Technology teachers need a small wall-following maze robot that pupils aged about 11 to 15 build themselves, to see how a machine can decide without a computer. Set down in a corridor, it finds its way along by touching the walls. It may have no processor and no program, and pupils must be able to trace each decision through parts they can see.

The robot joins an existing school construction kit. It uses the kit's 3/16-24 screws in 5 mm holes, 20 mm apart, and its pieces should serve in other models. Pupils work with a screwdriver and spanners. They overtighten screws, confuse left and right, and hold wheels still while the power is on. None of this may do damage.

It runs indoors on dry, smooth floors, without lubrication. Power comes from the one battery that schools stock, a 9 V block (IEC 6LR61). This is at most 48.5 × 26.5 × 17.5 mm and may be as thin as 15.5 mm.

The maker is a small plastics moulder of teaching aids. Its presses take tools with two side slides at most, and it has one bench for soldering and pressing.

| Target or limit | Value |
|---|---|
| Yearly volume | 3,000 |
| Works cost, without battery | €30 at most |
| Corridor | 240 to 280 mm wide, walls 80 mm high |
| Overall length, for the kit's tray | 350 mm at most |
| Mass with battery | 550 g at most |
| Progress along the corridor | 0.1 m/s at least |
| Height of floor joints to clear | 4 mm |
| Running time on one battery | 2 h at least |
| Knock from a wall, where it touches | 10 N |

The designer's answer:

**Remembering the last wall**

The robot has to turn away from a wall and keep turning after it has let go of it. So it needs a memory, and the brief rules out a chip. Two sprung feelers with a latching relay would work, but the relay hides the one thing that pupils should see. I tie two feeler arms together instead, so that pushing one in swings the other out, and let friction hold them there. The position of the arms is the memory.

The arms pivot 40 mm apart and spread 30° from straight ahead. Their tails reach 20 mm behind the pivots, and a link with pins 20 mm apart joins them. Each arm swings 7.9° in and 9.5° out before the link meets a stop. A curved washer presses on each pivot with 8 N. With friction of 0.3 at a radius of about 4.2 mm, on two faces at two pivots, that holds 40 N mm, or 0.33 N at a roller 120 mm out. I estimate the disturbance from the switches and the turn at 3 N mm.

The corridor sets the arm's length. With 150 mm beams the roller centres lie 114 mm ahead of the wheel axis and 80 mm to each side. The rollers are 54 mm across, so they span about 215 mm. A 190 mm beam would make that 2 × (20 + 80 + 27) = 254 mm, too wide for 240, and would use up the whole 350 mm of length. A 110 mm beam would put the rollers' edges at 87 mm, level with the heads of the wheel axles, which would then scrape.

If the middle of the wheel axis is on the centreline at the moment of switching, half the corridor equals 114 sin φ + 80 cos φ + 27, where φ is the heading towards the wall. That gives 7° at 240 mm and 19° at 280 mm.

**One motor at a time**

Two motors sit in series across 9 V. Two snap switches behind the link tie the point between them to plus or minus. One motor then runs, and the other is shorted and brakes. The motor nearer the last wall drives, so the robot pivots about its far wheel and zigzags. Both switches click at mid-swing. The link takes their arms 12° past the click and lets them 17° back, and they allow 17° and 21°, so nothing needs setting.

I put the driven wheels close behind the arm pivots, and the motors and battery between them and a small tail wheel. A swivelling castor would turn more easily but needs a fork, a pivot and another tool. I keep a fixed wheel and let it skid. With the centre of mass about 45 mm behind the wheel axis, some 1.4 N rests on the tail. At a friction of 0.3, the driven wheel needs 1.4 × 0.3 × 150 / 121 × 29 = 15 N mm. A grippy floor may ask for 28.

A bare small motor on a rubber band would run the tyre at about 3 m/s with some 6 N mm, too fast and too weak. So I buy the motor with a 10:1 gearbox, rated at 10 N mm and turning at 720 rpm unloaded. The band runs from a 6 mm groove to a 49 mm one, a ratio of 50 / 7 = 7.1. At 80% efficiency the wheel would get 57 N mm at that rating, and unloaded it turns at 100 rpm, or 0.31 m/s at the tyre. The robot's middle moves at half that.

A held wheel slips the band at about 2.7 N, which is 9.5 N mm at the motor's shaft. That is too near its rated 10 to rely on, and a grippier band must be longer. If someone holds the motor's pulley itself, the current rises to about 0.47 A and in time trips a resettable fuse that holds 0.2 A. The fuse sits on the board and isn't drawn.

**Few tools, many places**

At 3,000 sets a year, and with pieces that serve other models, moulds pay. €30 doesn't leave room for many of them, so I look for pieces that repeat.

One 150 mm beam makes both rails and both arms. One 90 mm beam makes two cross beams and the link. All are 10 mm square ABS, with upright holes from core pins and level ones from two slides. Aluminium bar would save tools, but the eight beams, counting the spine, come to 990 mm. Less a fifth for holes, that is 214 g, against about 73 g in cored ABS, and the robot would pass 600 g.

One nylon pulley makes six pieces: two tyre wheels, two band pulleys and two wall rollers. Separate designs would need three tools. A tyre pulley and a band pulley bolt face to face to form a driven wheel. The 4.5 mm tyre cord brings it to 58 mm. The chassis's lowest points are the tips of the pivot screws, 23.8 mm below the wheel axis as the robot stands, nose up on its small tail wheel, and they clear the floor by 5.2 mm. The band pulley's bare rim, beside the tyre, clears it by 2 mm.

The motor housing is two identical ABS halves, four per robot, with walls of 1.7 mm. Ribs hold the gearbox and the flats of the can. Two black strips tie the housings together at the top. The tail wheel and motor pulleys are acetal, the first because it skids.

**Knocks and heavy hands**

A 10 N knock bends an arm most at the first cross hole ahead of its pivot, 110 mm from the roller. There only two 2.5 mm bands remain: 1,100 × 5 / 417 = 13 MPa, and 2.2 times that, 29, at the hole's edge. ABS stands about 40 once. The arm's 6:1 lever puts 60 N across the link pin and the link adds as much along the arm, so I allow 100 N at the pivots. On a 6 mm sleeve in a 10 mm beam that is 1.7 MPa.

Each wheel turns on a brass sleeve clamped by its screw. The sleeve is 0.4 mm longer than the pulleys it carries, so an overtightened screw can't pinch them. If a pupil leans on a tyre with 50 N, the axle screw sees 50 × 15.7 / 4.1 = 191 MPa at the root of its thread by the rail. The nut's 300 N adds 32, close to plain steel's yield of 240, so the screw needs a stronger grade.

**Wires and battery**

The board is single-sided laminate, 36 × 55 mm, on the rear cross beam, with the main switch in the middle. Motors have three-pole keyed plugs and sensors four-pole ones. The two sockets of a kind share one pin-out and each lead leaves a pole empty, so swapping left and right changes nothing. The battery's leads run along the front strip, under a cable tie, to screw clamps.

The battery stands on edge in a cradle moulded on the spine, 2.5 mm left of the middle, and slides out astern past the tail wheel. Two barbs 14.7 mm apart catch even a 15.5 mm cell.

**Putting it together**

The frame comes first, then the motors in their housings, the board with the spine, the tail wheel and the strips. Sensors and wheels follow, then arms, link and rollers. The switch arms must be held back while the link goes on. Plugs, battery and bands come last. A band lifts off over the outer rim without tools.

**Against the brief**

- Volume, 3,000: met by moulds, turned sleeves and bought parts.
- Cost: not costed, which must be done before moulds are ordered. The shared beams and pulley and the identical housing halves serve it.
- Corridor: the 215 mm span fits 240 mm, and the rollers' tops at about 55 mm stay below the 80 mm walls. Steering at both widths is to be tested.
- Length: met, about 315 of 350 mm with one arm swung in.
- Mass: met on an estimate of 480 g against 550.
- Progress: about 0.14 m/s on a fresh battery; to be tested on a tired one.
- Floor joints: to be tested. The chassis has 5.2 mm of clearance, but the bare rims beside the tyres have only 2 mm and must climb a joint, and the tail wheel meets it partly sideways. If either sticks, the tyres and tail wheel must grow.
- Running time: 0.55 Ah / 0.11 A is 5 h on paper, and I expect just over three; to be tested.
- Knock: met once, at 29 of 40 MPa in the arm. Repeated knocks aren't shown: fatigue must be worked out, and the cross hole closed if it fails.
- Two slides a tool: met, two for beams and grooved pulleys, none elsewhere.
- Kit: met by 5 mm holes 20 mm apart; only the switches take M3.
- No lubrication: met, under 0.01 MPa·m/s at the wheels where nylon on brass stands 0.1.
- Traceable decisions: arms, link and wires show; the board's tracks must too, and aren't drawn yet.
- Rough handling: the sleeves keep turning parts free under a tight screw, and the plugs cover swapped sides. What the ABS bears under an overtightened nut is to be tested, and so is the band's slip, since rubber varies.

The weak spot is the skidding tail, which carries part of the motors' and battery's weight. On a grippy floor, a wall met at more than about 45° can hold the robot or turn it only slowly. That stays open: the tail must become a castor unless the teachers, yet to be asked, accept it. It is also why a much wider corridor won't do.

design.py (build123d, millimetres) builds the pieces and their assembly, and ends with product, the parts list, where each made piece names the folder of its shop programs. Its other words: bodies: what moves as one, the first standing still; joins: how the copies of a body hold; joints: a tree, each at 0 in the pose drawn; flexible: thin and springy; stops: copies that meet at the end of a range; loops: pins that close a linkage; couples: gears, screws, belts and cables; followers: pushed along until they touch; rolls: how it runs on the floor; cables: drawn only; order: each copy with the way it comes from, and how far; show: about six seconds of the product at work; along: threaded on before the wire is fixed; in_place: wound, tied or threaded where it sits; yearly: how many are made in a year; spec: the ratings, loads, sizes and flows of such a product; drives: what moves each axis. Part 1 of 2:

FILE: design.py
"""A wall-following maze robot built from the pieces of a school construction kit."""
import math

from build123d import *


# ---------------------------------------------------------------- the kit's system
PITCH = 20  # from hole to hole along one face of a beam; the holes of the next face lie halfway between
BEAM = 10  # square section
HOLE = 5  # clearance for the kit's 3/16-24 screws
LONG_BEAM, SHORT_BEAM, SPINE = 150, 90, 120
BEAM_EDGE = 0.6
POCKET_L, POCKET_W, POCKET_DEEP = 2, 6.4, 8  # cored from below between the holes
THIN_POCKET_L, THIN_POCKET_SHIFT = 1.4, 0.35  # beside a pivot's bore
DRAFT, RIB_DRAFT = 1, 0.5
WALL = 2
LEAD_IN = 0.3
ROOT = 0.5  # inside corners of mouldings
PLAY = 0.2  # between a moulding and what it locates
KEY_L, KEY_W, KEY_H = 3, 8, 2.5  # two keys on the spine straddle the rear cross beam
CRADLE_L, CRADLE_T, CRADLE_FROM = 20, 2.3, 11  # two walls on the spine hold the battery: long, thick, and from its front end
LIP_L, LIP_W, LIP_RAMP = 8, 2.8, 1  # a lip on each wall lies over the battery, above a window of its length
FINGER_T, FINGER_H, BARB, BARB_IN, BARB_OUT = 1.4, 8, 1.5, 30, 45  # two fingers catch the rear end of any IEC 6LR61, 15.5 to 17.5 thick

PULLEY_D, PULLEY_W = 54, 7.3
GROOVE_D = 49  # at the floor
GROOVE_FLARE = 20
PULLEY_GRID = 10  # eight holes on this grid, four more at twice the distance
RIM_WALL, HUB_D, BOLT_BOSS_D = 1.6, 10.5, 8  # the open side
BORE = 6.75  # of wheels and rollers, which run on sleeves
SLEEVE_D, SLEEVE_BORE = 6.5, 4.9
END_PLAY = 0.4
LONG_SLEEVE, SHORT_SLEEVE = 2 * PULLEY_W + END_PLAY, PULLEY_W + END_PLAY
PIVOT_D, PIVOT_BORE = 6, 6.2  # the sleeves of the antennas' pivots and of the link's pins, and the long beam's two bores for them
LINK_SLEEVE = BEAM + END_PLAY
SLEEVE_CHAMFER = 0.2
SPACER_D, SPACER_L = 11, 11
TAIL_D, TAIL_TREAD, TAIL_WEB, TAIL_DISH_D, TAIL_RIM_D = 34, 6, 2.4, 26, 30.6
SPOOL_D, SPOOL_L, SPOOL_WAIST, SPOOL_FLANGE = 14, 9, 6, 1.2  # the motor's pulley
SPOOL_FLOOR = 3.6  # width of its groove's floor
SPOOL_TIGHT, SPOOL_VENT = 0.06, 1.5  # its blind D bore is pressed on until the shaft meets the floor
STRIP_W, STRIP_T = 13, 3

CASE_L, CASE_H, CASE_W = 46, 50, 24  # motor housing: along the shaft, high, and over both halves
CASE_EDGE = 2.5
CASE_WALL = 1.7
CASE_ROOT = CASE_EDGE - CASE_WALL  # all its inside corners
SHUT_OFF = 5  # lean of the window's and the wire ways' edges at the seam, where the mould's halves shut
WINDOW_D = 18
CASE_SCREW_IN = 13  # its two screw holes from the inner end
CASE_BOSS_D = 8.6
RIB, CRADLES = 1.2, (7, 24)  # ribs that hold the gearbox and the can's flats, from the outer end
BACKSTOP_L, BACKSTOP_H = 30, 5.5  # rib behind the motor's end cap
PEG_D, PEG_L, PEG_AT, PEG_POST_D, SOCKET_POST_D = 2, 3, 18, 2.6, 4.4  # a peg and a socket join the halves
WIRE_HOLE = 1.2  # in the seam: the halves grip each wire's insulation

BRACKET_L, BRACKET_T, BRACKET_BELOW = 33, 4, 14.5  # switch bracket: along the rail, thick, and below the rail
HORN_SPAN, HORN_W, HORN_H, HORN_BEVEL = 27, 7, 8, 9  # its front horn stops the link, face to face; with two it fits either side
FOOT_W, FOOT_T, FOOT_L = 13, 3, 10  # its foot under the rail
HEAD_TRAP_DEEP, SMALL_HOLE = 2.2, 3.2  # traps for the heads of ISO 4017 M3 bolts

BOARD_L, BOARD_W, BOARD_T, BOARD_CORNER = 36, 55, 1.6, 1
BOARD_MARGIN = 4.5  # from its ends to the corner holes
PIN_D, PIN_HOLE, PIN_L = 1, 1.3, 3.5  # of the terminal blocks
BLADE_W, BLADE_T, BLADE_HOLE = 1.27, 0.76, 1.85  # the flat pins of a miniature PCB toggle
BLOCK_AT, TOGGLE_AT = (12.5, 23), (12, 0)  # from the board's middle screw
MOTOR_SOCKET_AT, SENSOR_SOCKET_AT = (11.5, 10), (24, 10)  # under the board, on each side
MOTOR_POLES, SENSOR_POLES = ("MID", "GND", "+9V"), ("GND", "+9V", "CHAIN", "MID")  # from pin 1, the foremost; alike on both sides

# ---------------------------------------------------------------- bought parts
THREAD_D, THREAD_PITCH = 4.76, 1.058  # 3/16-24
HEAD_D, HEAD_H, SLOT_W, SLOT_DEEP = 8.7, 3.2, 1.2, 1.6
SCREW_L = {"7/8": 22.2, "1": 25.4, "1 1/8": 28.6, "1 1/4": 31.75, "1 1/2": 38.1, "1 5/8": 41.3, "2 1/4": 57.15}  # each ends 0.9 to 3 past its nut
HEAD_GRAMS, THREAD_GRAMS = 0.9, 0.103  # a head, and a millimetre of thread
NUT_AF, NUT_H, NUT_COLLAR = 8, 4.8, 1.2  # the collar holds a nylon locking ring
WASHER_D, WASHER_T = 10, 0.8
WIDE_WASHER_D, WIDE_WASHER_T = 18, 1
SHIM_D, SHIM_T = 12, 0.5  # DIN 988 ring on each antenna, which the spring washer rubs on
SPRING_T, SPRING_FITTED, SPRING_PRESS = 0.15, 0.8, 0.2  # curved washer between it and the screw's head, 1.7 high when free
PIVOT_SLEEVE = BEAM + SHIM_T + SPRING_FITTED
M3_D, M3_L, M3_AF, M3_HEAD_H, M3_NUT_H, M3_COLLAR = 3, 18, 5.5, 2, 2.4, 1.6
TYRE_CORD = 4.5  # a ring of 45 bore, stretched into the groove
BAND_T, BAND_D = 1, 2
MOTOR_D, MOTOR_FLATS, GEARBOX_L, CAN_L, MOTOR_CAP = 20, 15, 12, 25, 5  # a size 130 can behind a round spur gearbox
MOTOR_L = GEARBOX_L + CAN_L
MOTOR_BOSS_D, MOTOR_BOSS_H, MOTOR_HOLE_D, MOTOR_HOLES = 6, 1.5, 2.5, 15
SHAFT_D, SHAFT_L, SHAFT_FLAT, FLAT_L = 3, 10, 2.5, 8
TAB_AT, TAB_L, TAB_W, TAB_T = 6.5, 3.5, 2.4, 0.4
CAPACITOR_D, CAPACITOR_T, CAPACITOR_LEAD = 4.5, 2, 0.5
SWITCH_L, SWITCH_H, SWITCH_T = 27.8, 15.9, 10.3  # V3 snap switch, worked by a shaft
SWITCH_HOLES, SWITCH_HOLE_D = ((11.1, -5.15), (-11.1, 5.15)), 3.1  # V3: 22.2 by 10.3
LUG_AT, LUG_L, LUG_W, LUG_T, LUG_EYE = (-5, 0, 5), 6.4, 3.2, 0.5, 1.6  # COM, NO, NC
LEVER_HINGE, LEVER_SHAFT_D, LEVER_OFF, LEVER_L, LEVER_WIRE, LEVER_BEND = (9, 5), 3, 1.5, 19, 1, 1.5  # a wire arm beside the case
PRETRAVEL, OVERTRAVEL = 21, 17  # degrees before and after its click
LEVER_ROLLER_D, LEVER_ROLLER_W, LEVER_ROLLER_Y = 5, 3, 28.5  # the last from the robot's middle
PLUG_PITCH, SOCKET_ENDS, SOCKET_W, SOCKET_H, MATED_H = 2, 5.95, 5, 6.6, 8.6  # JST PH
PLUG_ENDS, PLUG_W, PLUG_H, PLUG_COLLAR, PLUG_KEY = 3.8, 4.5, 6.85, 0.5, 1.2
POST_D, POST_L, POST_TIGHT = 0.6, 3.4, 0.04  # a socket's posts, which the plug's contacts grip
POLE_PITCH, BLOCK_H, BLOCK_FRONT, BLOCK_BACK, BLOCK_KNEE = 5, 14, 4.6, 5.2, 8  # screw terminal block
BLOCK_GROOVE = 0.7  # between its poles
CAGE_W, CAGE_L, CAGE_H, CAGE_Z, CLAMP_SCREW_D, CLAMP_HEAD_D = 3.6, 4.8, 5.2, 1.2, 2.5, 3.4
TOGGLE_L, TOGGLE_W, TOGGLE_H, TOGGLE_PINS = 13, 7.5, 7.5, 4.7
TOGGLE_COVER, TOGGLE_SEAM = 2.5, 0.3
BUSH_D, BUSH_H, BALL_D, BAT_L, BAT_D, BAT_TILT = 6, 5, 4, 10, 2.6, 12.5
CELL_W, CELL_T, CELL_L, CELL_EDGE, SNAP_PITCH, SNAP_D, SNAP_H = 26.5, 17.5, 46.2, 2.2, 12.7, 5.8, 2.3  # IEC 6LR61
CLIP_L, CLIP_W, CLIP_T, CLIP_TAIL_D, CLIP_TAIL_L = 26, 13, 5.5, 3.4, 15
TIE_W, TIE_T, TIE_HEAD = 2.5, 1, (5, 3.6, 4.7)  # cable tie
WIRE_D = 1.4

# ---------------------------------------------------------------- layout: from the middle of the wheel axis, x along the rails
FACE = BEAM / 2
RAIL_Y = 2 * PITCH
FRONT_X = PITCH / 2  # front cross beam, under the rails
RAIL_X = FRONT_X - (LONG_BEAM - BEAM) / 2
REAR_X = FRONT_X - 4 * PITCH  # rear cross beam, on the rails
SENSOR_X, SENSOR_Z = FRONT_X - 2 * PITCH, -9  # the sensors lie inside the rails, behind the link
SENSOR_Y = RAIL_Y - FACE - BRACKET_T - SWITCH_T / 2
TAIL_X = REAR_X - 4 * PITCH
SPINE_X = TAIL_X - FACE + SPINE / 2
DECK = FACE + BEAM  # top of the rear cross beam

SPREAD = 30  # each antenna, from straight ahead
SWING_IN, SWING_OUT = 7.9, 9.5  # until the link meets a switch bracket's horn
PIVOT_Y = PITCH
ARM_Z = WASHER_T
ROLLER_REACH = LONG_BEAM - BEAM - PITCH
ROLLER_Z = ARM_Z + FACE + WASHER_T  # foot of its sleeve
LINK_X = FRONT_X - PITCH * math.cos(math.radians(SPREAD))
LINK_SLEEVE_Z = ARM_Z - LINK_SLEEVE / 2
LINK_Z = LINK_SLEEVE_Z + LINK_SLEEVE + WIDE_WASHER_T + FACE
PIN_Y = PITCH / 2
LEVER_X, LEVER_Z = SENSOR_X + LEVER_HINGE[0], SENSOR_Z + LEVER_HINGE[1]
LEVER_LEAN = math.asin((LINK_X - FACE - LEVER_ROLLER_D / 2 - LEVER_X) / LEVER_L)  # its roller lies on the link; at mid-swing it is at its click

SLEEVE_Y = RAIL_Y + FACE + SPACER_L + WASHER_T  # a steel washer at each end keeps the sleeve from sinking into the spacers
AXLE_HEAD_Y = SLEEVE_Y + LONG_SLEEVE + WASHER_T + SPACER_L
WHEEL_Y = SLEEVE_Y + LONG_SLEEVE / 2  # where a wheel's two pulleys meet
TYRE_Y, BAND_Y = WHEEL_Y - PULLEY_W / 2, WHEEL_Y + PULLEY_W / 2
TYRE_R = GROOVE_D / 2 + TYRE_CORD
WHEEL_TURN = {-1: 25, 1: 120}  # line of the two bolts
ROLLER_TURN = -20
TAIL_Y = -FACE - WASHER_T - SHORT_SLEEVE / 2

MOTOR_X, MOTOR_Z = REAR_X - FACE - CASE_W / 2, FACE + CASE_H / 2
CASE_SCREW_Y = 1.5 * PITCH
CASE_Y = CASE_SCREW_Y - CASE_SCREW_IN + CASE_L  # outer face
MOTOR_IN = CASE_WALL + 0.15  # the gearbox's front seats on the drafted end wall
MOTOR_Y = CASE_Y - MOTOR_IN
BAND_SPAN = math.hypot(MOTOR_X, MOTOR_Z)
RATIO = (GROOVE_D + BAND_T) / (SPOOL_WAIST + BAND_T)
CELL_X, CELL_Z = REAR_X - FACE - KEY_L - 1.5 * PLAY, FACE + CELL_W / 2  # on edge on the spine, against its rear key
CELL_Y = 2.5  # so that it slides out astern past the tail wheel
CRADLE_X = CELL_X - CRADLE_FROM - CRADLE_L / 2
STRIP_TIE_Y = 14.5

RIGHT, LEFT = SIDES = (-1, 1)
UP, DOWN, AHEAD, ASTERN = (0, 0, 1), (0, 0, -1), (1, 0, 0), (-1, 0, 0)
NOSE_UP = math.degrees(math.asin((TYRE_R - TAIL_D / 2) / -TAIL_X))  # it stands on its two tyres and the small tail wheel
CHASSIS = Location((0, 0, TYRE_R), (0, -NOSE_UP, 0))
ON_FLOOR = (Align.CENTER, Align.CENTER, Align.MIN)
HANGING = (Align.CENTER, Align.CENTER, Align.MAX)


def slope(height, angle=DRAFT):
    return height * math.tan(math.radians(angle))


def row(count, step=PITCH):
    """Evenly spaced places, centred on 0."""
    return [(k - (count - 1) / 2) * step for k in range(count)]


# ---------------------------------------------------------------- made pieces
def core_pin(d, depth):
    """A moulded hole from z = 0 up to depth, with draft; d is its narrow end."""
    return Solid.make_cone(d / 2 + slope(depth, RIB_DRAFT), d / 2, depth)


def beam_blank(length):
    with BuildPart() as blank:
        with BuildSketch(Plane.XZ):
            Trapezoid(length, BEAM, 90 - DRAFT)
        extrude(amount=FACE, both=True)
        fillet(blank.edges().filter_by(Axis.X), BEAM_EDGE)
    return blank.part


def beam_pocket(length):
    with BuildPart() as pocket:
        with BuildSketch():
            Rectangle(length, POCKET_W)
        extrude(amount=POCKET_DEEP, taper=RIB_DRAFT)
        fillet(pocket.edges().filter_by(lambda e: e.center().Z > ROOT), ROOT)
    return pocket.part


def beam(length, upright_holes, side_holes, bores=()):
    """A kit beam along x: holes in both directions, and a pocket from below between each two. bores: upright holes that take a sleeve."""
    with BuildPart() as part:
        add(beam_blank(length))
        for x in upright_holes:
            with Locations((x, 0, -FACE)):
                add(core_pin(PIVOT_BORE if x in bores else HOLE, BEAM), mode=Mode.SUBTRACT)
        with BuildSketch(Plane.XZ):
            with Locations(*[(x, 0) for x in side_holes]):
                Circle(HOLE / 2)
        extrude(amount=BEAM, both=True, mode=Mode.SUBTRACT)
        for x in row(len(upright_holes) + len(side_holes) - 1, PITCH / 2):
            shift = sum(math.copysign(THIN_POCKET_SHIFT, x - bore) for bore in bores if abs(x - bore) < PITCH / 2)
            with Locations((x + shift, 0, -FACE)):
                add(beam_pocket(THIN_POCKET_L if shift else POCKET_L), mode=Mode.SUBTRACT)
    return part.part


def make_long_beam():
    """As an antenna it turns on its second hole and carries the link in its first."""
    return beam(LONG_BEAM, row(8), row(7), bores=row(8)[:2])


def make_short_beam():
    return beam(SHORT_BEAM, row(5), row(4))


def cradle_plane(side, inward=0):
    """On the inner face of a wall of the battery's cradle, at its foot: y is up and z leads outward."""
    return Plane((CRADLE_X - SPINE_X, CELL_Y + side * ((CELL_T + PLAY) / 2 - inward), FACE), x_dir=(-side, 0, 0), z_dir=(0, side, 0))


def cradle_window(side):
    """The room under a lip, out through its wall; the lip has a ramp at each end."""
    half, top = LIP_L / 2, CELL_W + PLAY
    with BuildPart() as window:
        with BuildSketch(cradle_plane(side, LIP_W)):
            Polygon((-half, 0), (half, 0), (half, top + LIP_RAMP / 2), (half - LIP_RAMP, top), (LIP_RAMP - half, top), (-half, top + LIP_RAMP / 2), align=None)
        extrude(amount=3 * BEAM, taper=-RIB_DRAFT)
    return window.part


def battery_cradle():
    """A ledge on each side of the spine, with a wall, a lip and a finger."""
    middle, high, end = CRADLE_X - SPINE_X, CELL_W + PLAY + WALL, CELL_X - CELL_L - SPINE_X
    crest = end - BARB / slope(1, BARB_OUT)
    tip = crest - LEAD_IN - BARB / slope(1, BARB_IN)
    with BuildPart() as cradle:
        for side in SIDES:
            inner = cradle_plane(side).origin.Y
            with BuildSketch(Plane((middle, side * (FACE - BEAM_EDGE), FACE), x_dir=AHEAD, z_dir=(0, side, 0))):
                Rectangle(CRADLE_L + 2 * LEAD_IN, 2 * WALL)
            extrude(amount=abs(inner) + CRADLE_T - FACE + BEAM_EDGE, taper=DRAFT)
        split(bisect_by=Plane.XY.offset(FACE), keep=Keep.BOTTOM)
        for side in SIDES:
            inner = cradle_plane(side).origin.Y
            with BuildSketch(Plane.XY.offset(FACE)):
                with Locations((middle, inner + side * CRADLE_T / 2)):
                    Rectangle(CRADLE_L, CRADLE_T)
            extrude(amount=high, taper=RIB_DRAFT)
            with BuildSketch(Plane.XY.offset(FACE + high)):
                with Locations((middle, inner + side * (CRADLE_T / 2 - LIP_W) / 2)):
                    Rectangle(LIP_L, LIP_W + CRADLE_T / 2)
            extrude(amount=-WALL)
            with BuildSketch(Plane.XY.offset(FACE)):
                root, back, barb = middle - LIP_L / 2 - WALL, inner + side * FINGER_T, inner - side * BARB
                outline = [(root, inner), (end, inner), (crest, barb), (crest - LEAD_IN, barb), (tip, inner), (tip, back), (root, back)]
                Polygon(*outline[::-side], align=None)
            extrude(amount=FINGER_H, taper=RIB_DRAFT)
    return cradle.part


def make_spine():
    with BuildPart() as spine:
        add(beam(SPINE, [x + PITCH / 4 for x in row(5)], [TAIL_X - SPINE_X] + [x + PITCH / 4 for x in row(6)]))
        with BuildSketch(Plane.XY.offset(FACE)):
            with Locations((REAR_X - SPINE_X, 0)):
                with GridLocations(BEAM + PLAY + KEY_L, 0, 2, 1):
                    Rectangle(KEY_L, KEY_W)
        extrude(amount=KEY_H, taper=DRAFT)
        fillet(spine.edges().group_by(Axis.Z)[-1], BEAM_EDGE)
        add(battery_cradle())
        for side in SIDES:
            add(cradle_window(side), mode=Mode.SUBTRACT)
    return spine.part


def pulley_blank():
    """The disc with its groove, which takes the tyre or the band."""
    flare, cord = math.radians(GROOVE_FLARE), TYRE_CORD / 2
    middle, centre = PULLEY_W / 2, GROOVE_D / 2 + cord
    knee_r, knee_z = centre - cord * math.sin(flare), cord * math.cos(flare)
    mouth = knee_z + slope(PULLEY_D / 2 - knee_r, GROOVE_FLARE)
    with BuildPart() as blank:
        with BuildSketch(Plane.XZ) as section:
            with BuildLine():
                Polyline((knee_r, middle + knee_z), (PULLEY_D / 2, middle + mouth), (PULLEY_D / 2, PULLEY_W), (0, PULLEY_W),
                         (0, 0), (PULLEY_D / 2, 0), (PULLEY_D / 2, middle - mouth), (knee_r, middle - knee_z))
                ThreePointArc((knee_r, middle - knee_z), (GROOVE_D / 2, middle), (knee_r, middle + knee_z))
            make_face()
            fillet(section.vertices().group_by(Axis.X)[-1].sort_by(Axis.Y)[1:3], LEAD_IN)
        revolve(axis=Axis.Z)
    return blank.part


def make_pulley():
    with BuildPart() as pulley:
        add(pulley_blank())
        with BuildSketch() as hollow:
            Circle(GROOVE_D / 2 - RIM_WALL)
            with PolarLocations(2 * PULLEY_GRID, 4):
                Circle(BOLT_BOSS_D / 2, mode=Mode.SUBTRACT)
            fillet(hollow.vertices().filter_by(lambda v: abs(v.X * v.Y) > PULLEY_GRID), WALL / 2)
        extrude(amount=PULLEY_W - WALL, taper=DRAFT, mode=Mode.SUBTRACT)
        Cone(HUB_D / 2, HUB_D / 2 + slope(PULLEY_W), PULLEY_W, align=ON_FLOOR)
        fillet(pulley.faces().filter_by(Plane.XY).sort_by(Axis.Z)[-2].edges(), ROOT)
        with Locations(*[(x, y) for x in row(3, PULLEY_GRID) for y in row(3, PULLEY_GRID) if x or y]):
            Hole(HOLE / 2)
        with PolarLocations(2 * PULLEY_GRID, 4):
            add(core_pin(HOLE, PULLEY_W), mode=Mode.SUBTRACT)
        add(core_pin(BORE, PULLEY_W), mode=Mode.SUBTRACT)
        Cone(BORE / 2 + LEAD_IN, BORE / 2, LEAD_IN, align=ON_FLOOR, mode=Mode.SUBTRACT)
    return pulley.part


def make_tail_wheel():
    hub, web, tread = PULLEY_W / 2, TAIL_WEB / 2, TAIL_TREAD / 2
    with BuildPart() as wheel:
        with BuildSketch(Plane.XZ) as section:
            Polygon((BORE / 2, 0), (TAIL_D / 2, 0), (TAIL_D / 2 - slope(tread, 5), tread), (TAIL_RIM_D / 2, tread), (TAIL_DISH_D / 2, web),
                    (HUB_D / 2 + slope(hub - web, 10), web), (HUB_D / 2, hub), (BORE / 2 + LEAD_IN, hub), (BORE / 2, hub - LEAD_IN), align=None)
            fillet(section.vertices().filter_by(lambda v: abs(v.Y - web) < 0.01 or abs(v.Y - tread) < 0.01), WALL / 2)
            mirror(about=Plane.XZ)
        revolve(axis=Axis.Z)
    return wheel.part


def spool_blank():
    rim, waist, end = SPOOL_D / 2, SPOOL_WAIST / 2, SPOOL_L / 2
    with BuildPart() as blank:
        with BuildSketch(Plane.XZ) as section:
            Polygon((0, 0), (waist, 0), (waist, SPOOL_FLOOR / 2), (rim, end - SPOOL_FLANGE), (rim, end), (0, end), align=None)
            fillet(section.vertices().filter_by(lambda v: abs(v.Y - SPOOL_FLOOR / 2) < 0.01), BAND_D / 2)
            mirror(about=Plane.XZ)
        revolve(axis=Axis.Z)
    return blank.part


def make_motor_pulley():
    """The motor lies at -z."""
    shaft_end = MOTOR_Y + SHAFT_L - BAND_Y
    with BuildPart() as pulley:
        add(spool_blank())
        with BuildSketch(Plane.XY.offset(shaft_end)):
            Circle((SHAFT_D - SPOOL_TIGHT) / 2)
            with Locations((SHAFT_FLAT - (SHAFT_D + SPOOL_TIGHT) / 2, 0)):
                Rectangle(SHAFT_D, SHAFT_D, align=(Align.MIN, Align.CENTER), mode=Mode.SUBTRACT)
        extrude(amount=-SPOOL_L, mode=Mode.SUBTRACT)
        chamfer(pulley.faces().sort_by(Axis.Z)[0].inner_wires()[0].edges(), LEAD_IN)
        Hole(SPOOL_VENT / 2)
    return pulley.part


def spacer_blank():
    with BuildPart() as blank:
        Cone(SPACER_D / 2, SPACER_D / 2 - slope(SPACER_L), SPACER_L, align=ON_FLOOR)
        fillet(blank.edges().group_by(Axis.Z)[-1], BEAM_EDGE)
    return blank.part


def make_spacer():
    with BuildPart() as spacer:
        add(spacer_blank())
        add(core_pin(HOLE, SPACER_L), mode=Mode.SUBTRACT)
    return spacer.part


def sleeve(length, outside=SLEEVE_D):
    with BuildPart() as part:
        Cylinder(outside / 2, length, align=ON_FLOOR)
        chamfer(part.edges().filter_by(GeomType.CIRCLE), SLEEVE_CHAMFER)
        Hole(SLEEVE_BORE / 2)
    return part.part


def make_long_sleeve():
    return sleeve(LONG_SLEEVE)


def make_short_sleeve():
    return sleeve(SHORT_SLEEVE)


def make_link_sleeve():
    return sleeve(LINK_SLEEVE, PIVOT_D)


def make_pivot_sleeve():
    return sleeve(PIVOT_SLEEVE, PIVOT_D)


def strip_blank():
    with BuildPart() as blank:
        with BuildSketch():
            SlotCenterToCenter(3 * PITCH, STRIP_W)
        extrude(amount=STRIP_T, taper=DRAFT)
        fillet(blank.edges().group_by(Axis.Z)[-1], BEAM_EDGE)
    return blank.part


def make_strip():
    with BuildPart() as strip:
        add(strip_blank())
        with GridLocations(PITCH, 0, 4, 1):
            Hole(HOLE / 2)
    return strip.part


def case_blank():
    """Outside of a housing half. x runs along the shaft to the outer face at 0; z leaves the seam."""
    with BuildPart() as blank:
        with BuildSketch():
            with Locations((-CASE_L / 2, 0)):
                Rectangle(CASE_L, CASE_H)
        extrude(amount=CASE_W / 2, taper=DRAFT)
        fillet(blank.edges().filter_by(lambda e: e.center().Z > 0.1), CASE_EDGE)
    return blank.part


CASE_DEEP = CASE_W / 2 - CASE_WALL
CASE_SCREWS = [(CASE_SCREW_IN - CASE_L, side * PITCH) for side in SIDES]


def case_room():
    """The room in a housing half, between its ribs, bosses and posts."""
    with BuildPart() as room:
        with BuildSketch():
            with Locations((-CASE_L / 2, 0)):
                Rectangle(CASE_L - 2 * CASE_WALL, CASE_H - 2 * CASE_WALL)
        extrude(amount=CASE_DEEP, taper=DRAFT)
        # two ribs from wall to wall, and the posts of the peg and the socket
        with BuildSketch():
            with Locations(*[(-x, 0) for x in CRADLES]):
                Rectangle(RIB, CASE_H)
        extrude(amount=CASE_W / 2, taper=-RIB_DRAFT, mode=Mode.SUBTRACT)
        for side, d in ((1, PEG_POST_D), (-1, SOCKET_POST_D)):
            with Locations(Location((-CRADLES[0], side * PEG_AT), (0, 0, 90))):
                Cone(d / 2, d / 2 + slope(CASE_DEEP, RIB_DRAFT), CASE_DEEP, align=ON_FLOOR, mode=Mode.SUBTRACT)
        # screw bosses, joined to the wall
        with BuildSketch():
            with Locations(*[(x, y + math.copysign(CASE_BOSS_D / 2, y)) for x, y in CASE_SCREWS]):
                SlotCenterToCenter(CASE_BOSS_D, CASE_BOSS_D, rotation=90)
        extrude(amount=CASE_W / 2, taper=-RIB_DRAFT, mode=Mode.SUBTRACT)
        # the motor's backstop
        with BuildSketch(Plane.XY.offset(CASE_DEEP - BACKSTOP_H)):
            with Locations((-MOTOR_IN - MOTOR_L - RIB / 2 - PLAY, 0)):
                SlotOverall(BACKSTOP_L, RIB, rotation=90)
        extrude(amount=CASE_DEEP, taper=-RIB_DRAFT, mode=Mode.SUBTRACT)
        upright = room.edges().filter_by(lambda e: e.bounding_box().size.Z > CASE_DEEP - PLAY)
        fillet(upright.filter_by(lambda e: not e.is_interior) + room.edges().group_by(Axis.Z)[-1], CASE_ROOT)
    return room.part


def seam_notch(d):
    """Half a round hole, from the seam at y = 0 up."""
    with BuildSketch() as notch:
        with BuildLine():
            knee = Vector(d / 2, 0).rotate(Axis.Z, SHUT_OFF)
            foot = knee.X + slope(knee.Y, SHUT_OFF)
            Polyline((-knee.X, knee.Y), (-foot, 0), (foot, 0), knee)
            ThreePointArc(knee, (0, d / 2), (-knee.X, knee.Y))
        make_face()
    return notch.sketch


def case_ways(beyond=0):
    """The window for the shaft and a way for each wire, from inside the end walls to that far beyond them."""
    with BuildPart() as ways:
        with BuildSketch(Plane.YZ.offset(-2 * CASE_WALL)):
            add(seam_notch(WINDOW_D))
        extrude(amount=2 * CASE_WALL + beyond)
        with BuildSketch(Plane.YZ.offset(2 * CASE_WALL - CASE_L)):
            with Locations((-TAB_AT, 0), (TAB_AT, 0)):
                add(seam_notch(WIRE_HOLE))
        extrude(amount=-2 * CASE_WALL - beyond)
    return ways.part


def make_housing_half():
    """Two of these, one turned over about the shaft, close round a motor."""
    with BuildPart() as half:
        add(case_blank())
        add(case_room(), mode=Mode.SUBTRACT)
        # cradles for the round gearbox and for the can, whose flats take the torque
        for x, across in zip(CRADLES, (CASE_W, MOTOR_FLATS + PLAY)):
            with BuildSketch(Plane.YZ.offset(-x)):
                Circle((MOTOR_D + PLAY) / 2)
                Rectangle(CASE_H, across, mode=Mode.INTERSECT)
            extrude(amount=RIB + CASE_ROOT, both=True, mode=Mode.SUBTRACT)
        with Locations(*CASE_SCREWS):
            add(core_pin(HOLE, CASE_W / 2), mode=Mode.SUBTRACT)
        # peg and socket
        with Locations((-CRADLES[0], PEG_AT)):
            Cone(PEG_D / 2 - slope(PEG_L), PEG_D / 2, PEG_L, align=HANGING)
        chamfer(half.edges().group_by(Axis.Z)[0], LEAD_IN)
        with Locations((-CRADLES[0], -PEG_AT)):
            add(core_pin(PEG_D, CASE_DEEP), mode=Mode.SUBTRACT)
        add(case_ways(), mode=Mode.SUBTRACT)
    return half.part


BRACKET_HOLES = [(side * x, SENSOR_Z + z) for x, z in SWITCH_HOLES for side in SIDES]  # one diagonal for each side of the robot


def make_switch_bracket():
    """y is up, from the rail's middle; the switch lies on z = 0 and the rail on z = BRACKET_T."""
    low, high = -FACE - BRACKET_BELOW, FACE
    with BuildPart() as bracket:
        with BuildSketch() as plate:
            with Locations((0, low)):
                Rectangle(HORN_SPAN, high + HORN_H - low, align=(Align.CENTER, Align.MIN))
                Rectangle(BRACKET_L, WALL - low, align=(Align.CENTER, Align.MIN))
            with Locations((0, high + HORN_H)):
                Rectangle(HORN_SPAN - 2 * HORN_W, 2 * HORN_H, mode=Mode.SUBTRACT)
            fillet(plate.vertices(), WALL / 2)
        extrude(amount=BRACKET_T, taper=HORN_BEVEL)
        with BuildSketch(Plane.XY.offset(WALL)):
            with Locations((0, (low + high) / 2)):
                RectangleRounded(FOOT_W - WALL / 2, high - low - 2 * WALL, WALL / 2)
        extrude(amount=BRACKET_T, taper=-DRAFT, mode=Mode.SUBTRACT)
        fillet(bracket.edges().filter_by_position(Axis.Z, WALL - LEAD_IN, WALL + LEAD_IN).filter_by(lambda e: e.bounding_box().size.Z < LEAD_IN), ROOT)
        with BuildSketch(Plane.XY.offset(WALL)):
            with Locations((0, -FACE - FOOT_T / 2)):
                Rectangle(FOOT_W, FOOT_T)
        extrude(amount=BRACKET_T - WALL + FOOT_L, taper=RIB_DRAFT)
        with BuildSketch(Plane.XZ):  # an open slot for the rail's screw
            with Locations((0, BRACKET_T + FACE + FOOT_L / 2)):
                SlotCenterToCenter(FOOT_L, HOLE, rotation=90)
        extrude(amount=BEAM, mode=Mode.SUBTRACT)
        with BuildSketch(Plane.XY.offset(BRACKET_T - HEAD_TRAP_DEEP)):
            with Locations(*BRACKET_HOLES):
                RegularPolygon((M3_AF + PLAY) / 2, 6, major_radius=False)
        extrude(amount=HEAD_TRAP_DEEP, taper=-RIB_DRAFT, mode=Mode.SUBTRACT)
        with Locations(*BRACKET_HOLES):
            Cylinder(SMALL_HOLE / 2, BRACKET_T, align=ON_FLOOR, mode=Mode.SUBTRACT)
    return bracket.part


BOARD_SCREWS = [(0, 0)] + [(x, side * PITCH) for x in (0, BOARD_L - 2 * BOARD_MARGIN) for side in SIDES]
BLOCK_PINS = {side: [(BLOCK_AT[0] + x, side * BLOCK_AT[1]) for x in row(3, POLE_PITCH)] for side in SIDES}
TOGGLE_PIN_PLACES = [(TOGGLE_AT[0] + x, TOGGLE_AT[1]) for x in row(3, TOGGLE_PINS)]


def make_board():
    with BuildPart() as board:
        with BuildSketch():
            with Locations((BOARD_L / 2 - BOARD_MARGIN, 0)):
                RectangleRounded(BOARD_L, BOARD_W, BOARD_CORNER)
        extrude(amount=BOARD_T)
        with Locations(*BOARD_SCREWS):
            Hole(HOLE / 2)
        with Locations(*BLOCK_PINS[RIGHT], *BLOCK_PINS[LEFT]):
            Hole(PIN_HOLE / 2)
        with Locations(*TOGGLE_PIN_PLACES):
            Hole(BLADE_HOLE / 2)
    return board.part


# ---------------------------------------------------------------- bought pieces
def make_screw(size):
    with BuildPart() as screw:
        with BuildSketch(Plane.XZ):
            with BuildLine():
                Polyline((0, HEAD_H), (0, -SCREW_L[size]), (THREAD_D / 2 - THREAD_PITCH / 2, -SCREW_L[size]), (THREAD_D / 2, THREAD_PITCH / 2 - SCREW_L[size]),
                         (THREAD_D / 2, 0), (HEAD_D / 2, 0), (HEAD_D / 2, HEAD_H / 4))
                TangentArc((0, HEAD_H), (HEAD_D / 2, HEAD_H / 4), tangent=(1, 0))
            make_face()
        revolve(axis=Axis.Z)
        with Locations((0, 0, HEAD_H)):
            Box(HEAD_D, SLOT_W, 2 * SLOT_DEEP, mode=Mode.SUBTRACT)
    return screw.part


def hexagon(flats, height):
    with BuildPart() as head:
        with BuildSketch():
            RegularPolygon(flats / 2, 6, major_radius=False)
        extrude(amount=height)
        with BuildSketch(Plane.XZ):
            corner, bevel = 0.6 * flats, slope(0.12 * flats, 30)
            Polygon((0, 0), (0.48 * flats, 0), (corner, bevel), (corner, height - bevel), (0.48 * flats, height), (0, height), align=None)
        revolve(axis=Axis.Z, mode=Mode.INTERSECT)
    return head.part


def lock_nut(flats, height, collar, thread):
    with BuildPart() as nut:
        add(hexagon(flats, height))
        Cylinder(0.47 * flats, height + collar, align=ON_FLOOR)
        fillet(nut.edges().group_by(Axis.Z)[-1], collar / 2)
        Hole(thread / 2)
    return nut.part


def make_nut():
    return lock_nut(NUT_AF, NUT_H, NUT_COLLAR, THREAD_D)


def make_switch_nut():
    return lock_nut(M3_AF, M3_NUT_H, M3_COLLAR, M3_D)


def make_switch_screw():
    with BuildPart() as screw:
        add(hexagon(M3_AF, M3_HEAD_H))
        Cylinder(M3_D / 2, M3_L, align=HANGING)
        chamfer(screw.edges().group_by(Axis.Z)[0], M3_D / 8)
    return screw.part


def make_washer(outside=WASHER_D, thick=WASHER_T, bore=HOLE):
    with BuildPart() as washer:
        Cylinder(outside / 2, thick, align=ON_FLOOR)
        Hole(bore / 2)
    return washer.part


def make_spring_washer():
    """One wave: it stands on two edges, and its crest presses on the screw's head."""
    rise = SPRING_FITTED + SPRING_PRESS - SPRING_T
    radius = (SHIM_D ** 2 / 4 + rise ** 2) / (2 * rise)
    with BuildPart() as washer:
        with BuildSketch(Plane.XZ):
            with Locations((0, rise - radius)):
                Circle(radius + SPRING_T)
                Circle(radius, mode=Mode.SUBTRACT)
        extrude(amount=SHIM_D, both=True)
        Cylinder(SHIM_D / 2, SHIM_D, mode=Mode.INTERSECT)
        Hole(PIVOT_BORE / 2)
    return washer.part


def make_tyre():
    with BuildPart() as tyre:
        Torus((GROOVE_D + TYRE_CORD) / 2, TYRE_CORD / 2)
    return tyre.part


def make_band():
    """Round the wheel's pulley at the origin and the motor's at x = BAND_SPAN."""
    big, small = (GROOVE_D + BAND_D) / 2, (SPOOL_WAIST + BAND_D) / 2
    lean = math.asin((big - small) / BAND_SPAN)
    a, b = (big * math.sin(lean), big * math.cos(lean)), (BAND_SPAN + small * math.sin(lean), small * math.cos(lean))
    with BuildPart() as band:
        with BuildLine() as middle:
            Line(a, b)
            ThreePointArc(b, (BAND_SPAN + small, 0), (b[0], -b[1]))
            Line((b[0], -b[1]), (a[0], -a[1]))
            ThreePointArc((a[0], -a[1]), (-big, 0), a)
        with BuildSketch(Plane(origin=(*a, 0), z_dir=(math.cos(lean), -math.sin(lean), 0))):
            Circle(BAND_D / 2)
        sweep(path=middle.wire())
    return band.part


def make_motor():
    """The gearbox's front lies on z = 0; the terminals are in line along x."""
    with BuildPart() as motor:
        Cylinder(MOTOR_D / 2, GEARBOX_L, align=HANGING)
        chamfer(motor.edges().group_by(Axis.Z)[-1], LEAD_IN)
        with BuildSketch(Plane.XY.offset(-GEARBOX_L)):
            Circle(MOTOR_D / 2)
            Rectangle(MOTOR_D, MOTOR_FLATS, mode=Mode.INTERSECT)
        extrude(amount=MOTOR_CAP - CAN_L)
        with BuildSketch(Plane.XY.offset(MOTOR_CAP - MOTOR_L)):
            Circle(MOTOR_D / 2 - 0.5)
            Rectangle(MOTOR_D, MOTOR_FLATS - 1, mode=Mode.INTERSECT)
        extrude(amount=-MOTOR_CAP)
        Cylinder(MOTOR_BOSS_D / 2, MOTOR_BOSS_H, align=ON_FLOOR)
        Cylinder(SHAFT_D / 2 + 0.02, GEARBOX_L, mode=Mode.SUBTRACT)
        with GridLocations(MOTOR_HOLES, 0, 2, 1):
            Cylinder(MOTOR_HOLE_D / 2, MOTOR_HOLE_D, align=HANGING, mode=Mode.SUBTRACT)
        with Locations((0, 0, -MOTOR_L)):
            Cylinder(MOTOR_BOSS_D / 2, MOTOR_BOSS_H, align=HANGING)
            with Locations((-TAB_AT, 0), (TAB_AT, 0)):
                Box(TAB_T, TAB_W, TAB_L, align=HANGING)
    return motor.part


def make_motor_shaft():
    """The gearbox's output; its flat faces +x."""
    with BuildPart() as shaft:
        with Locations((0, 0, SHAFT_L)):
            Cylinder(SHAFT_D / 2, SHAFT_L + GEARBOX_L / 2 - 0.1, align=HANGING)
        chamfer(shaft.edges().group_by(Axis.Z)[-1], LEAD_IN)
        with Locations((SHAFT_FLAT, 0, SHAFT_L)):
            Box(SHAFT_D, SHAFT_D, FLAT_L, align=HANGING, mode=Mode.SUBTRACT)
    return shaft.part


def make_capacitor():
    """A ceramic disc whose leads span the motor's terminals."""
    with BuildPart() as capacitor:
        with Locations((0, 0, CAPACITOR_LEAD)):
            Cylinder(CAPACITOR_D / 2, CAPACITOR_T, align=HANGING)
        fillet(capacitor.edges().filter_by(GeomType.CIRCLE), CAPACITOR_T / 3)
        Cylinder(CAPACITOR_LEAD / 2, 2 * TAB_AT - TAB_T, rotation=(0, 90, 0))
    return capacitor.part


def make_sensor_case():
    """Origin in its middle; the shaft lies at +x and the terminals at -x."""
    with BuildPart() as case:
        with BuildSketch():
            RectangleRounded(SWITCH_L, SWITCH_H, WALL)
        extrude(amount=SWITCH_T / 2, both=True)
        with Locations(*SWITCH_HOLES):
            Hole(SWITCH_HOLE_D / 2)
        with Locations(LEVER_HINGE):
            Hole(LEVER_SHAFT_D / 2 + 0.05)
    return case.part


def make_sensor_lever():
    """The shaft lies along z, from the case's middle; the wire runs along x and its tip is bent back over the case."""
    arm, tip = SWITCH_T / 2 + LEVER_OFF, SENSOR_Y - LEVER_ROLLER_Y - LEVER_ROLLER_W / 2
    with BuildPart() as lever:
        with Locations((0, 0, arm + LEVER_WIRE)):
            Cylinder(LEVER_SHAFT_D / 2, SWITCH_T + LEVER_OFF, align=HANGING)
        with BuildLine(Plane.XZ) as middle:
            FilletPolyline((0, arm), (LEVER_L, arm), (LEVER_L, tip), radius=LEVER_BEND)
        with BuildSketch(Plane((0, 0, arm), z_dir=AHEAD)):
            Circle(LEVER_WIRE / 2)
        sweep(path=middle.wire())
    return lever.part


def make_sensor_roller():
    with BuildPart() as roller:
        Cylinder(LEVER_ROLLER_D / 2, LEVER_ROLLER_W)
        fillet(roller.edges().filter_by(GeomType.CIRCLE), LEVER_ROLLER_W / 3)
        Hole(LEVER_WIRE / 2)
    return roller.part


def make_sensor_terminals():
    with BuildPart() as lugs:
        with Locations(*[(-(SWITCH_L + LUG_L) / 2, y) for y in LUG_AT]):
            Box(LUG_L, LUG_T, LUG_W)
            with Locations((-1, 0)):
                Cylinder(LUG_EYE / 2, 2 * LUG_T, rotation=(90, 0, 0), mode=Mode.SUBTRACT)
    return lugs.part


def plug_blank(poles):
    """As it stands in its socket, from the board's face: the poles lie along x, and a rib on one side keys it."""
    length = (poles - 1) * PLUG_PITCH + PLUG_ENDS
    with BuildPart() as blank:
        with Locations((0, 0, MATED_H)):
            Box(length, PLUG_W, MATED_H - SOCKET_H, align=HANGING)
            Box(length - 2 * PLUG_COLLAR, PLUG_W - 2 * PLUG_COLLAR, PLUG_H, align=HANGING)
            with Locations((0, SOCKET_W / 4)):
                Box(PLUG_KEY, SOCKET_W / 2, PLUG_H, align=HANGING)
    return blank.part


def make_plug(poles):
    with BuildPart() as plug:
        add(plug_blank(poles))
        with Locations(*[(x, 0, MATED_H) for x in row(poles, PLUG_PITCH)]):
            Hole(WIRE_D / 2, WIRE_D)
            Hole((POST_D - POST_TIGHT) / 2)
    return plug.part


def make_socket(poles):
    with BuildPart() as socket:
        Box((poles - 1) * PLUG_PITCH + SOCKET_ENDS, SOCKET_W, SOCKET_H, align=ON_FLOOR)
        add(plug_blank(poles), mode=Mode.SUBTRACT)
        with Locations(*[(x, 0, MATED_H - PLUG_H) for x in row(poles, PLUG_PITCH)]):
            Cylinder(POST_D / 2, POST_L, align=ON_FLOOR)
    return socket.part


def make_block_housing():
    """The pins' row lies along x; the wires enter from -y."""
    with BuildPart() as housing:
        with BuildSketch(Plane.YZ):
            Polygon((-BLOCK_FRONT, 0), (BLOCK_BACK, 0), (BLOCK_BACK, BLOCK_KNEE), (BLOCK_BACK - 1.6, BLOCK_H), (1.6 - BLOCK_FRONT, BLOCK_H), (-BLOCK_FRONT, BLOCK_KNEE), align=None)
        extrude(amount=1.5 * POLE_PITCH, both=True)
        with GridLocations(POLE_PITCH, 0, 3, 1):
            with Locations((0, 0, CAGE_Z)):
                Box(CAGE_W, CAGE_L, CAGE_H, align=ON_FLOOR, mode=Mode.SUBTRACT)
                Cylinder(CLAMP_HEAD_D / 2 + 0.1, BLOCK_H, align=ON_FLOOR, mode=Mode.SUBTRACT)
            with Locations((0, -BLOCK_FRONT, CAGE_Z + CAGE_H / 2)):
                Box(CAGE_W - 0.4, BLOCK_FRONT + 1, CAGE_H - 1.2, mode=Mode.SUBTRACT)
            Cylinder(PIN_D / 2, 2 * CAGE_Z, mode=Mode.SUBTRACT)
        with Locations(*[(x, BLOCK_BACK) for x in row(2, POLE_PITCH)]):
            Box(BLOCK_GROOVE, 2 * BLOCK_GROOVE, BLOCK_H, align=ON_FLOOR, mode=Mode.SUBTRACT)
    return housing.part


def make_block_clamps():
    with BuildPart() as clamps:
        with GridLocations(POLE_PITCH, 0, 3, 1):
            with Locations((0, 0, CAGE_Z)):
                Box(CAGE_W, CAGE_L, CAGE_H, align=ON_FLOOR)
                Cylinder(PIN_D / 2, CAGE_Z + PIN_L, align=HANGING)
            with Locations((0, 0, CAGE_Z + CAGE_H / 2)):
                Box(CAGE_W - 1, CAGE_L, CAGE_H - 1.6, mode=Mode.SUBTRACT)
            with Locations((0, 0, CAGE_Z + CAGE_H)):
                Cylinder(CLAMP_SCREW_D / 2, CLAMP_SCREW_D, align=ON_FLOOR)
            with Locations((0, 0, CAGE_Z + CAGE_H + CLAMP_SCREW_D)):
                Cylinder(CLAMP_HEAD_D / 2, CLAMP_SCREW_D, align=ON_FLOOR)
            with Locations((0, 0, CAGE_Z + CAGE_H + 2 * CLAMP_SCREW_D)):
                Box(CLAMP_HEAD_D, 0.6, 1.6, mode=Mode.SUBTRACT)
    return clamps.part


BALL_Z = TOGGLE_H + BUSH_H - BALL_D / 2


def make_toggle_case():
    with BuildPart() as case:
        Box(TOGGLE_L, TOGGLE_W, TOGGLE_H, align=ON_FLOOR)
        chamfer(case.edges().filter_by(Axis.Z), 0.5)
        with BuildSketch(Plane.XY.offset(TOGGLE_H - TOGGLE_COVER)):  # the seam under its cover
            Rectangle(TOGGLE_L, TOGGLE_W)
            RectangleRounded(TOGGLE_L - 2 * TOGGLE_SEAM, TOGGLE_W - 2 * TOGGLE_SEAM, 2 * TOGGLE_SEAM + 0.2, mode=Mode.SUBTRACT)
        extrude(amount=-TOGGLE_SEAM, mode=Mode.SUBTRACT)
        with GridLocations(TOGGLE_PINS, 0, 3, 1):
            Box(BLADE_T, BLADE_W, PIN_L, align=HANGING)
    return case.part


def make_toggle_bush():
    with BuildPart() as bush:
        with Locations((0, 0, TOGGLE_H)):
            Cylinder(BUSH_D / 2, BUSH_H, align=ON_FLOOR)
        chamfer(bush.edges().group_by(Axis.Z)[-1], 0.4)
        with Locations((0, 0, BALL_Z - BALL_D / 2 - 0.05)):
            Cylinder(BALL_D / 2 + 0.05, BUSH_H, align=ON_FLOOR, mode=Mode.SUBTRACT)
    return bush.part


def make_toggle_lever():
    with BuildPart() as lever:
        with Locations(Location((0, 0, BALL_Z), (0, BAT_TILT, 0))):
            Sphere(BALL_D / 2)
            Cone(BALL_D / 4, BAT_D / 2, BAT_L + BAT_D / 2, align=ON_FLOOR)
        fillet(lever.edges().filter_by(GeomType.CIRCLE).sort_by(Axis.Z)[-1], BAT_D / 3)
    return lever.part


def make_battery():
    with BuildPart() as battery:
        with BuildSketch():
            RectangleRounded(CELL_W, CELL_T, CELL_EDGE)
        extrude(amount=CELL_L)
        with Locations(*[(x, 0, CELL_L) for x in row(2, SNAP_PITCH)]):
            Cylinder(SNAP_D / 2, SNAP_H, align=ON_FLOOR)
    return battery.part


def make_battery_clip():
    """In the battery's coordinates; the two leads leave at +x through a sleeve."""
    with BuildPart() as clip:
        with BuildSketch(Plane.XY.offset(CELL_L)):
            RectangleRounded(CLIP_L, CLIP_W, 4)
        extrude(amount=CLIP_T)
        fillet(clip.edges().group_by(Axis.Z)[-1], 1)
        with BuildSketch(Plane.YZ.offset(CLIP_L / 2 - 2)):
            with Locations((0, CELL_L + CLIP_T / 2)):
                Circle(CLIP_TAIL_D / 2)
        extrude(amount=CLIP_TAIL_L + 2)
        with Locations(*[(x, 0, CELL_L) for x in row(2, SNAP_PITCH)]):
            Cylinder(SNAP_D / 2, SNAP_H, align=ON_FLOOR, mode=Mode.SUBTRACT)
    return clip.part


def make_strip_tie():
    """Drawn tight round the front strip and the battery's leads on its +x edge, with its tail cut off."""
    with BuildSketch() as taut:
        with Locations((WIRE_D / 2, STRIP_T / 2)):
            Rectangle(STRIP_W + WIRE_D, STRIP_T)
    with BuildPart() as tie:
        with BuildSketch():
            add(taut.sketch)
            offset(amount=TIE_T)
            add(taut.sketch, mode=Mode.SUBTRACT)
        extrude(amount=TIE_W / 2, both=True)
        with Locations((0, -TIE_T / 2)):
            Box(*TIE_HEAD, align=(Align.CENTER, Align.MAX, Align.CENTER))
    return tie.part


# ---------------------------------------------------------------- placing on the chassis
def at(x, y, z, z_dir=UP, x_dir=None, turn=0):
    """A place on the chassis, with the piece's z along z_dir."""
    x_dir = x_dir or (UP if z_dir[0] else AHEAD)
    return CHASSIS * Location(Plane((x, y, z), x_dir=x_dir, z_dir=z_dir)) * Rot(0, 0, turn)


def spot(x, y, z):
    return [round(v, 3) for v in at(x, y, z).position]


def way(direction):
    return [round(v, 5) for v in Vector(direction).normalized().rotate(Axis.Y, -NOSE_UP)]


def out(side):
    return (0, side, 0)


def along_arm(side, distance):
    """x and y at that distance from an antenna's pivot."""
    return FRONT_X + distance * math.cos(math.radians(SPREAD)), side * (PIVOT_Y + distance * math.sin(math.radians(SPREAD)))


def on_wheel(side, y, radius=0, facing=1):
    """A place on the line of a wheel's bolts, facing out (1) or in (-1)."""
    line = Vector(AHEAD).rotate(Axis.Y, -WHEEL_TURN[side])
    return at(radius * line.X, side * y, radius * line.Z, out(side * facing), line)


def on_motor(side, ahead=0):
    return at(MOTOR_X, side * (MOTOR_Y + ahead), MOTOR_Z, out(side), UP)


def on_sensor(side):
    return at(SENSOR_X, side * SENSOR_Y, SENSOR_Z, out(RIGHT))


def on_lever(side, y, radius=0):
    """A place on the line of a sensor's arm, facing in."""
    line = Vector(math.sin(LEVER_LEAN), 0, math.cos(LEVER_LEAN))
    return at(LEVER_X + radius * line.X, side * y, LEVER_Z + radius * line.Z, out(-side), line)


def on_board(x, y, turn=0):
    return at(REAR_X + x, y, DECK + BOARD_T, turn=turn)


def under_board(side, place):
    return at(REAR_X + place[0], side * place[1], DECK, DOWN)


ROLLER_AT = {side: along_arm(side, ROLLER_REACH) for side in SIDES}
BOLTS = [(side, radius) for side in SIDES for radius in row(2, 4 * PULLEY_GRID)]
TAIL_SLEEVE_Y = -FACE - WASHER_T
STRIP_X, STRIP_Z = MOTOR_X + CASE_W / 2 + STRIP_T, MOTOR_Z + PITCH  # face of the front strip

if __name__ == "__main__":
    long_beam, short_beam, spine, strip = make_long_beam(), make_short_beam(), make_spine(), make_strip()
    pulley, tail_wheel, motor_pulley, spacer = make_pulley(), make_tail_wheel(), make_motor_pulley(), make_spacer()
    long_sleeve, short_sleeve, link_sleeve, pivot_sleeve = make_long_sleeve(), make_short_sleeve(), make_link_sleeve(), make_pivot_sleeve()
    housing_half, switch_bracket, board = make_housing_half(), make_switch_bracket(), make_board()
    screw = {size: make_screw(size) for size in SCREW_L}
    nut, washer, wide_washer = make_nut(), make_washer(), make_washer(WIDE_WASHER_D, WIDE_WASHER_T)
    shim, spring_washer = make_washer(SHIM_D, SHIM_T, PIVOT_D + PLAY / 2), make_spring_washer()
    switch_screw, switch_nut = make_switch_screw(), make_switch_nut()
    tyre, band = make_tyre(), make_band()
    motor, motor_shaft, capacitor = make_motor(), make_motor_shaft(), make_capacitor()
    sensor_case, sensor_lever, sensor_roller, sensor_terminals = make_sensor_case(), make_sensor_lever(), make_sensor_roller(), make_sensor_terminals()
    motor_socket, motor_plug = make_socket(len(MOTOR_POLES)), make_plug(len(MOTOR_POLES))
    sensor_socket, sensor_plug = make_socket(len(SENSOR_POLES)), make_plug(len(SENSOR_POLES))
    block_housing, block_clamps = make_block_housing(), make_block_clamps()

    # Of each pair the right one comes first.
    assembly = Compound(children=[
        # rails, then antennas
        *[at(RAIL_X, s * RAIL_Y, 0) * long_beam for s in SIDES],  # Long beam
        *[at(*along_arm(s, ROLLER_REACH / 2 - PITCH / 2), ARM_Z, turn=s * SPREAD) * long_beam for s in SIDES],  # Long beam
        # front and rear cross beams, and the link that ties the antennas' tails: a third short beam, on its side
        at(FRONT_X, 0, -BEAM, turn=90) * short_beam,  # Short beam-1
        at(REAR_X, 0, BEAM, turn=90) * short_beam,  # Short beam-2
        at(LINK_X, 0, LINK_Z, AHEAD, out(LEFT)) * short_beam,  # Link-1
        at(SPINE_X, 0, 0) * spine,  # Spine-1
        # tyre pulleys, band pulleys, wall rollers
        *[on_wheel(s, WHEEL_Y, facing=-1) * pulley for s in SIDES],  # Pulley

        *[on_wheel(s, WHEEL_Y) * pulley for s in SIDES],  # Pulley
        *[at(*ROLLER_AT[s], ROLLER_Z + END_PLAY / 2, turn=ROLLER_TURN) * pulley for s in SIDES],  # Pulley
        *[on_wheel(s, TYRE_Y) * tyre for s in SIDES],  # Tyre
        at(TAIL_X, TAIL_Y, 0, out(RIGHT)) * tail_wheel,  # Tail wheel-1
        # inner and outer spacers and the sleeves on the axles
        *[at(0, s * (RAIL_Y + FACE), 0, out(s)) * spacer for s in SIDES],  # Spacer
        *[at(0, s * AXLE_HEAD_Y, 0, out(-s)) * spacer for s in SIDES],  # Spacer
        *[at(0, s * SLEEVE_Y, 0, out(s)) * long_sleeve for s in SIDES],  # Long sleeve
        *[at(*ROLLER_AT[s], ROLLER_Z) * short_sleeve for s in SIDES],  # Short sleeve
        at(TAIL_X, TAIL_SLEEVE_Y, 0, out(RIGHT)) * short_sleeve,  # Short sleeve-3
        *[at(LINK_X, s * PIN_Y, LINK_SLEEVE_Z) * link_sleeve for s in SIDES],  # Link sleeve
        *[at(FRONT_X, s * PIVOT_Y, ARM_Z - FACE) * pivot_sleeve for s in SIDES],  # Pivot sleeve
        # drives: front halves, rear halves
        *[at(MOTOR_X, s * CASE_Y, MOTOR_Z, face, out(s)) * housing_half for face in (AHEAD, ASTERN) for s in SIDES],  # Housing half
        *[at(MOTOR_X + face[0] * CASE_W / 2, 0, STRIP_Z, face, out(LEFT)) * strip for face in (AHEAD, ASTERN)],  # Strip
        *[on_motor(s) * motor for s in SIDES],  # Motor
        *[on_motor(s) * motor_shaft for s in SIDES],  # Motor shaft
        *[on_motor(s, -MOTOR_L - TAB_L + 2 * CAPACITOR_LEAD) * capacitor for s in SIDES],  # Capacitor
        *[on_motor(s, BAND_Y - MOTOR_Y) * motor_pulley for s in SIDES],  # Motor pulley
        *[at(0, s * BAND_Y, 0, out(s), (MOTOR_X, 0, MOTOR_Z)) * band for s in SIDES],  # Drive band
        # sensors
        *[at(SENSOR_X, s * (RAIL_Y - FACE - BRACKET_T), 0, out(s), (-s, 0, 0)) * switch_bracket for s in SIDES],  # Switch bracket
        *[on_sensor(s) * sensor_case for s in SIDES],  # Sensor case
        *[on_lever(s, SENSOR_Y) * sensor_lever for s in SIDES],  # Sensor lever
        *[on_lever(s, LEVER_ROLLER_Y, LEVER_L) * sensor_roller for s in SIDES],  # Sensor roller
        *[on_sensor(s) * sensor_terminals for s in SIDES],  # Sensor terminals
        *[at(SENSOR_X + x, s * (RAIL_Y - FACE - HEAD_TRAP_DEEP), SENSOR_Z + z, out(s)) * switch_screw for s in SIDES for x, z in SWITCH_HOLES],  # Switch screw
        *[at(SENSOR_X + x, s * (SENSOR_Y - SWITCH_T / 2), SENSOR_Z + z, out(-s)) * switch_nut for s in SIDES for x, z in SWITCH_HOLES],  # Switch nut
        # board and battery
        at(REAR_X, 0, DECK) * board,  # Board-1
        *[on_board(BLOCK_AT[0], s * BLOCK_AT[1], 90 + 90 * s) * block_housing for s in SIDES],  # Terminal block
        *[on_board(BLOCK_AT[0], s * BLOCK_AT[1], 90 + 90 * s) * block_clamps for s in SIDES],  # Terminal clamps
        on_board(*TOGGLE_AT) * make_toggle_case(),  # Main switch-1
        on_board(*TOGGLE_AT) * make_toggle_bush(),  # Main switch bush-1
        on_board(*TOGGLE_AT) * make_toggle_lever(),  # Main switch lever-1
        *[under_board(s, MOTOR_SOCKET_AT) * motor_socket for s in SIDES],  # Motor socket
        *[under_board(s, MOTOR_SOCKET_AT) * motor_plug for s in SIDES],  # Motor plug
        *[under_board(s, SENSOR_SOCKET_AT) * sensor_socket for s in SIDES],  # Sensor socket
        *[under_board(s, SENSOR_SOCKET_AT) * sensor_plug for s in SIDES],  # Sensor plug
        at(CELL_X, CELL_Y, CELL_Z, ASTERN) * make_battery(),  # Battery-1
        at(CELL_X, CELL_Y, CELL_Z, ASTERN) * make_battery_clip(),  # Battery clip-1
        at(STRIP_X - STRIP_T, STRIP_TIE_Y, STRIP_Z, out(RIGHT), DOWN) * make_strip_tie(),  # Strip tie-1
        # front corners 1-2, rear corners 3-4, board and spine 5, link pins 6-7
        *[at(FRONT_X, s * RAIL_Y, -DECK, DOWN) * screw["1 1/8"] for s in SIDES],  # Frame screw
        *[at(REAR_X, s * RAIL_Y, DECK, turn=-20) * screw["1 1/8"] for s in SIDES],  # Frame screw
        on_board(0, 0) * screw["1 1/8"],  # Frame screw-5
        *[at(LINK_X, s * PIN_Y, LINK_Z + FACE) * screw["1 1/8"] for s in SIDES],  # Frame screw
        # wall rollers 1-2, tail wheel 3
        *[at(*ROLLER_AT[s], ARM_Z - FACE, DOWN) * screw["1"] for s in SIDES],  # Roller screw
        at(TAIL_X, TAIL_SLEEVE_Y - SHORT_SLEEVE, 0, out(RIGHT), turn=40) * screw["1"],  # Roller screw-3
        # wheels 1-4, switch brackets 5-6
        *[on_wheel(s, WHEEL_Y - PULLEY_W, r, -1) * screw["7/8"] for s, r in BOLTS],  # Short bolt
        *[at(SENSOR_X, s * RAIL_Y, FACE) * screw["7/8"] for s in SIDES],  # Short bolt
        *[at(REAR_X + FACE, s * CASE_SCREW_Y, BEAM, AHEAD) * screw["1 5/8"] for s in SIDES],  # Housing screw
        *[at(STRIP_X + WASHER_T, s * CASE_SCREW_Y, STRIP_Z, AHEAD) * screw["1 1/2"] for s in SIDES],  # Strip screw
        *[at(0, s * AXLE_HEAD_Y, 0, out(s), turn=30) * screw["2 1/4"] for s in SIDES],  # Axle screw
        *[at(FRONT_X, s * PIVOT_Y, ARM_Z - FACE + PIVOT_SLEEVE) * screw["1 1/4"] for s in SIDES],  # Pivot screw
        # nuts 1-7 are on the frame screws of the same numbers
        *[at(FRONT_X, s * RAIL_Y, FACE + WASHER_T, turn=30) * nut for s in SIDES],  # Nut
        *[at(REAR_X, s * RAIL_Y, -FACE, DOWN) * nut for s in SIDES],  # Nut
        at(REAR_X, 0, -FACE, DOWN) * nut,  # Nut-5
        *[at(LINK_X, s * PIN_Y, LINK_SLEEVE_Z, DOWN) * nut for s in SIDES],  # Nut
        # rollers 8-9, tail wheel 10, wheels 11-14, brackets 15-16
        *[at(*ROLLER_AT[s], ROLLER_Z + SHORT_SLEEVE) * nut for s in SIDES],  # Nut
        at(TAIL_X, FACE, 0, out(LEFT)) * nut,  # Nut-10
        *[on_wheel(s, WHEEL_Y + PULLEY_W, r) * nut for s, r in BOLTS],  # Nut
        *[at(SENSOR_X, s * RAIL_Y, -FACE - FOOT_T - WASHER_T, DOWN) * nut for s in SIDES],  # Nut
        # housings 17-18, strips 19-20, axles 21-22, pivots 23-24
        *[at(MOTOR_X - CASE_W / 2, s * CASE_SCREW_Y, BEAM, ASTERN) * nut for s in SIDES],  # Nut
        *[at(MOTOR_X - CASE_W / 2 - STRIP_T, s * CASE_SCREW_Y, STRIP_Z, ASTERN) * nut for s in SIDES],  # Nut
        *[at(0, s * (RAIL_Y - FACE), 0, out(-s)) * nut for s in SIDES],  # Nut
        *[at(FRONT_X, s * PIVOT_Y, -DECK - WASHER_T, DOWN) * nut for s in SIDES],  # Nut
        # front corners 1-2, under the antennas 3-4, under the rollers 5-6, tail wheel 7, front strip 8-9
        *[at(FRONT_X, s * RAIL_Y, FACE) * washer for s in SIDES],  # Washer
        *[at(FRONT_X, s * PIVOT_Y, -FACE) * washer for s in SIDES],  # Washer
        *[at(*ROLLER_AT[s], ARM_Z + FACE) * washer for s in SIDES],  # Washer
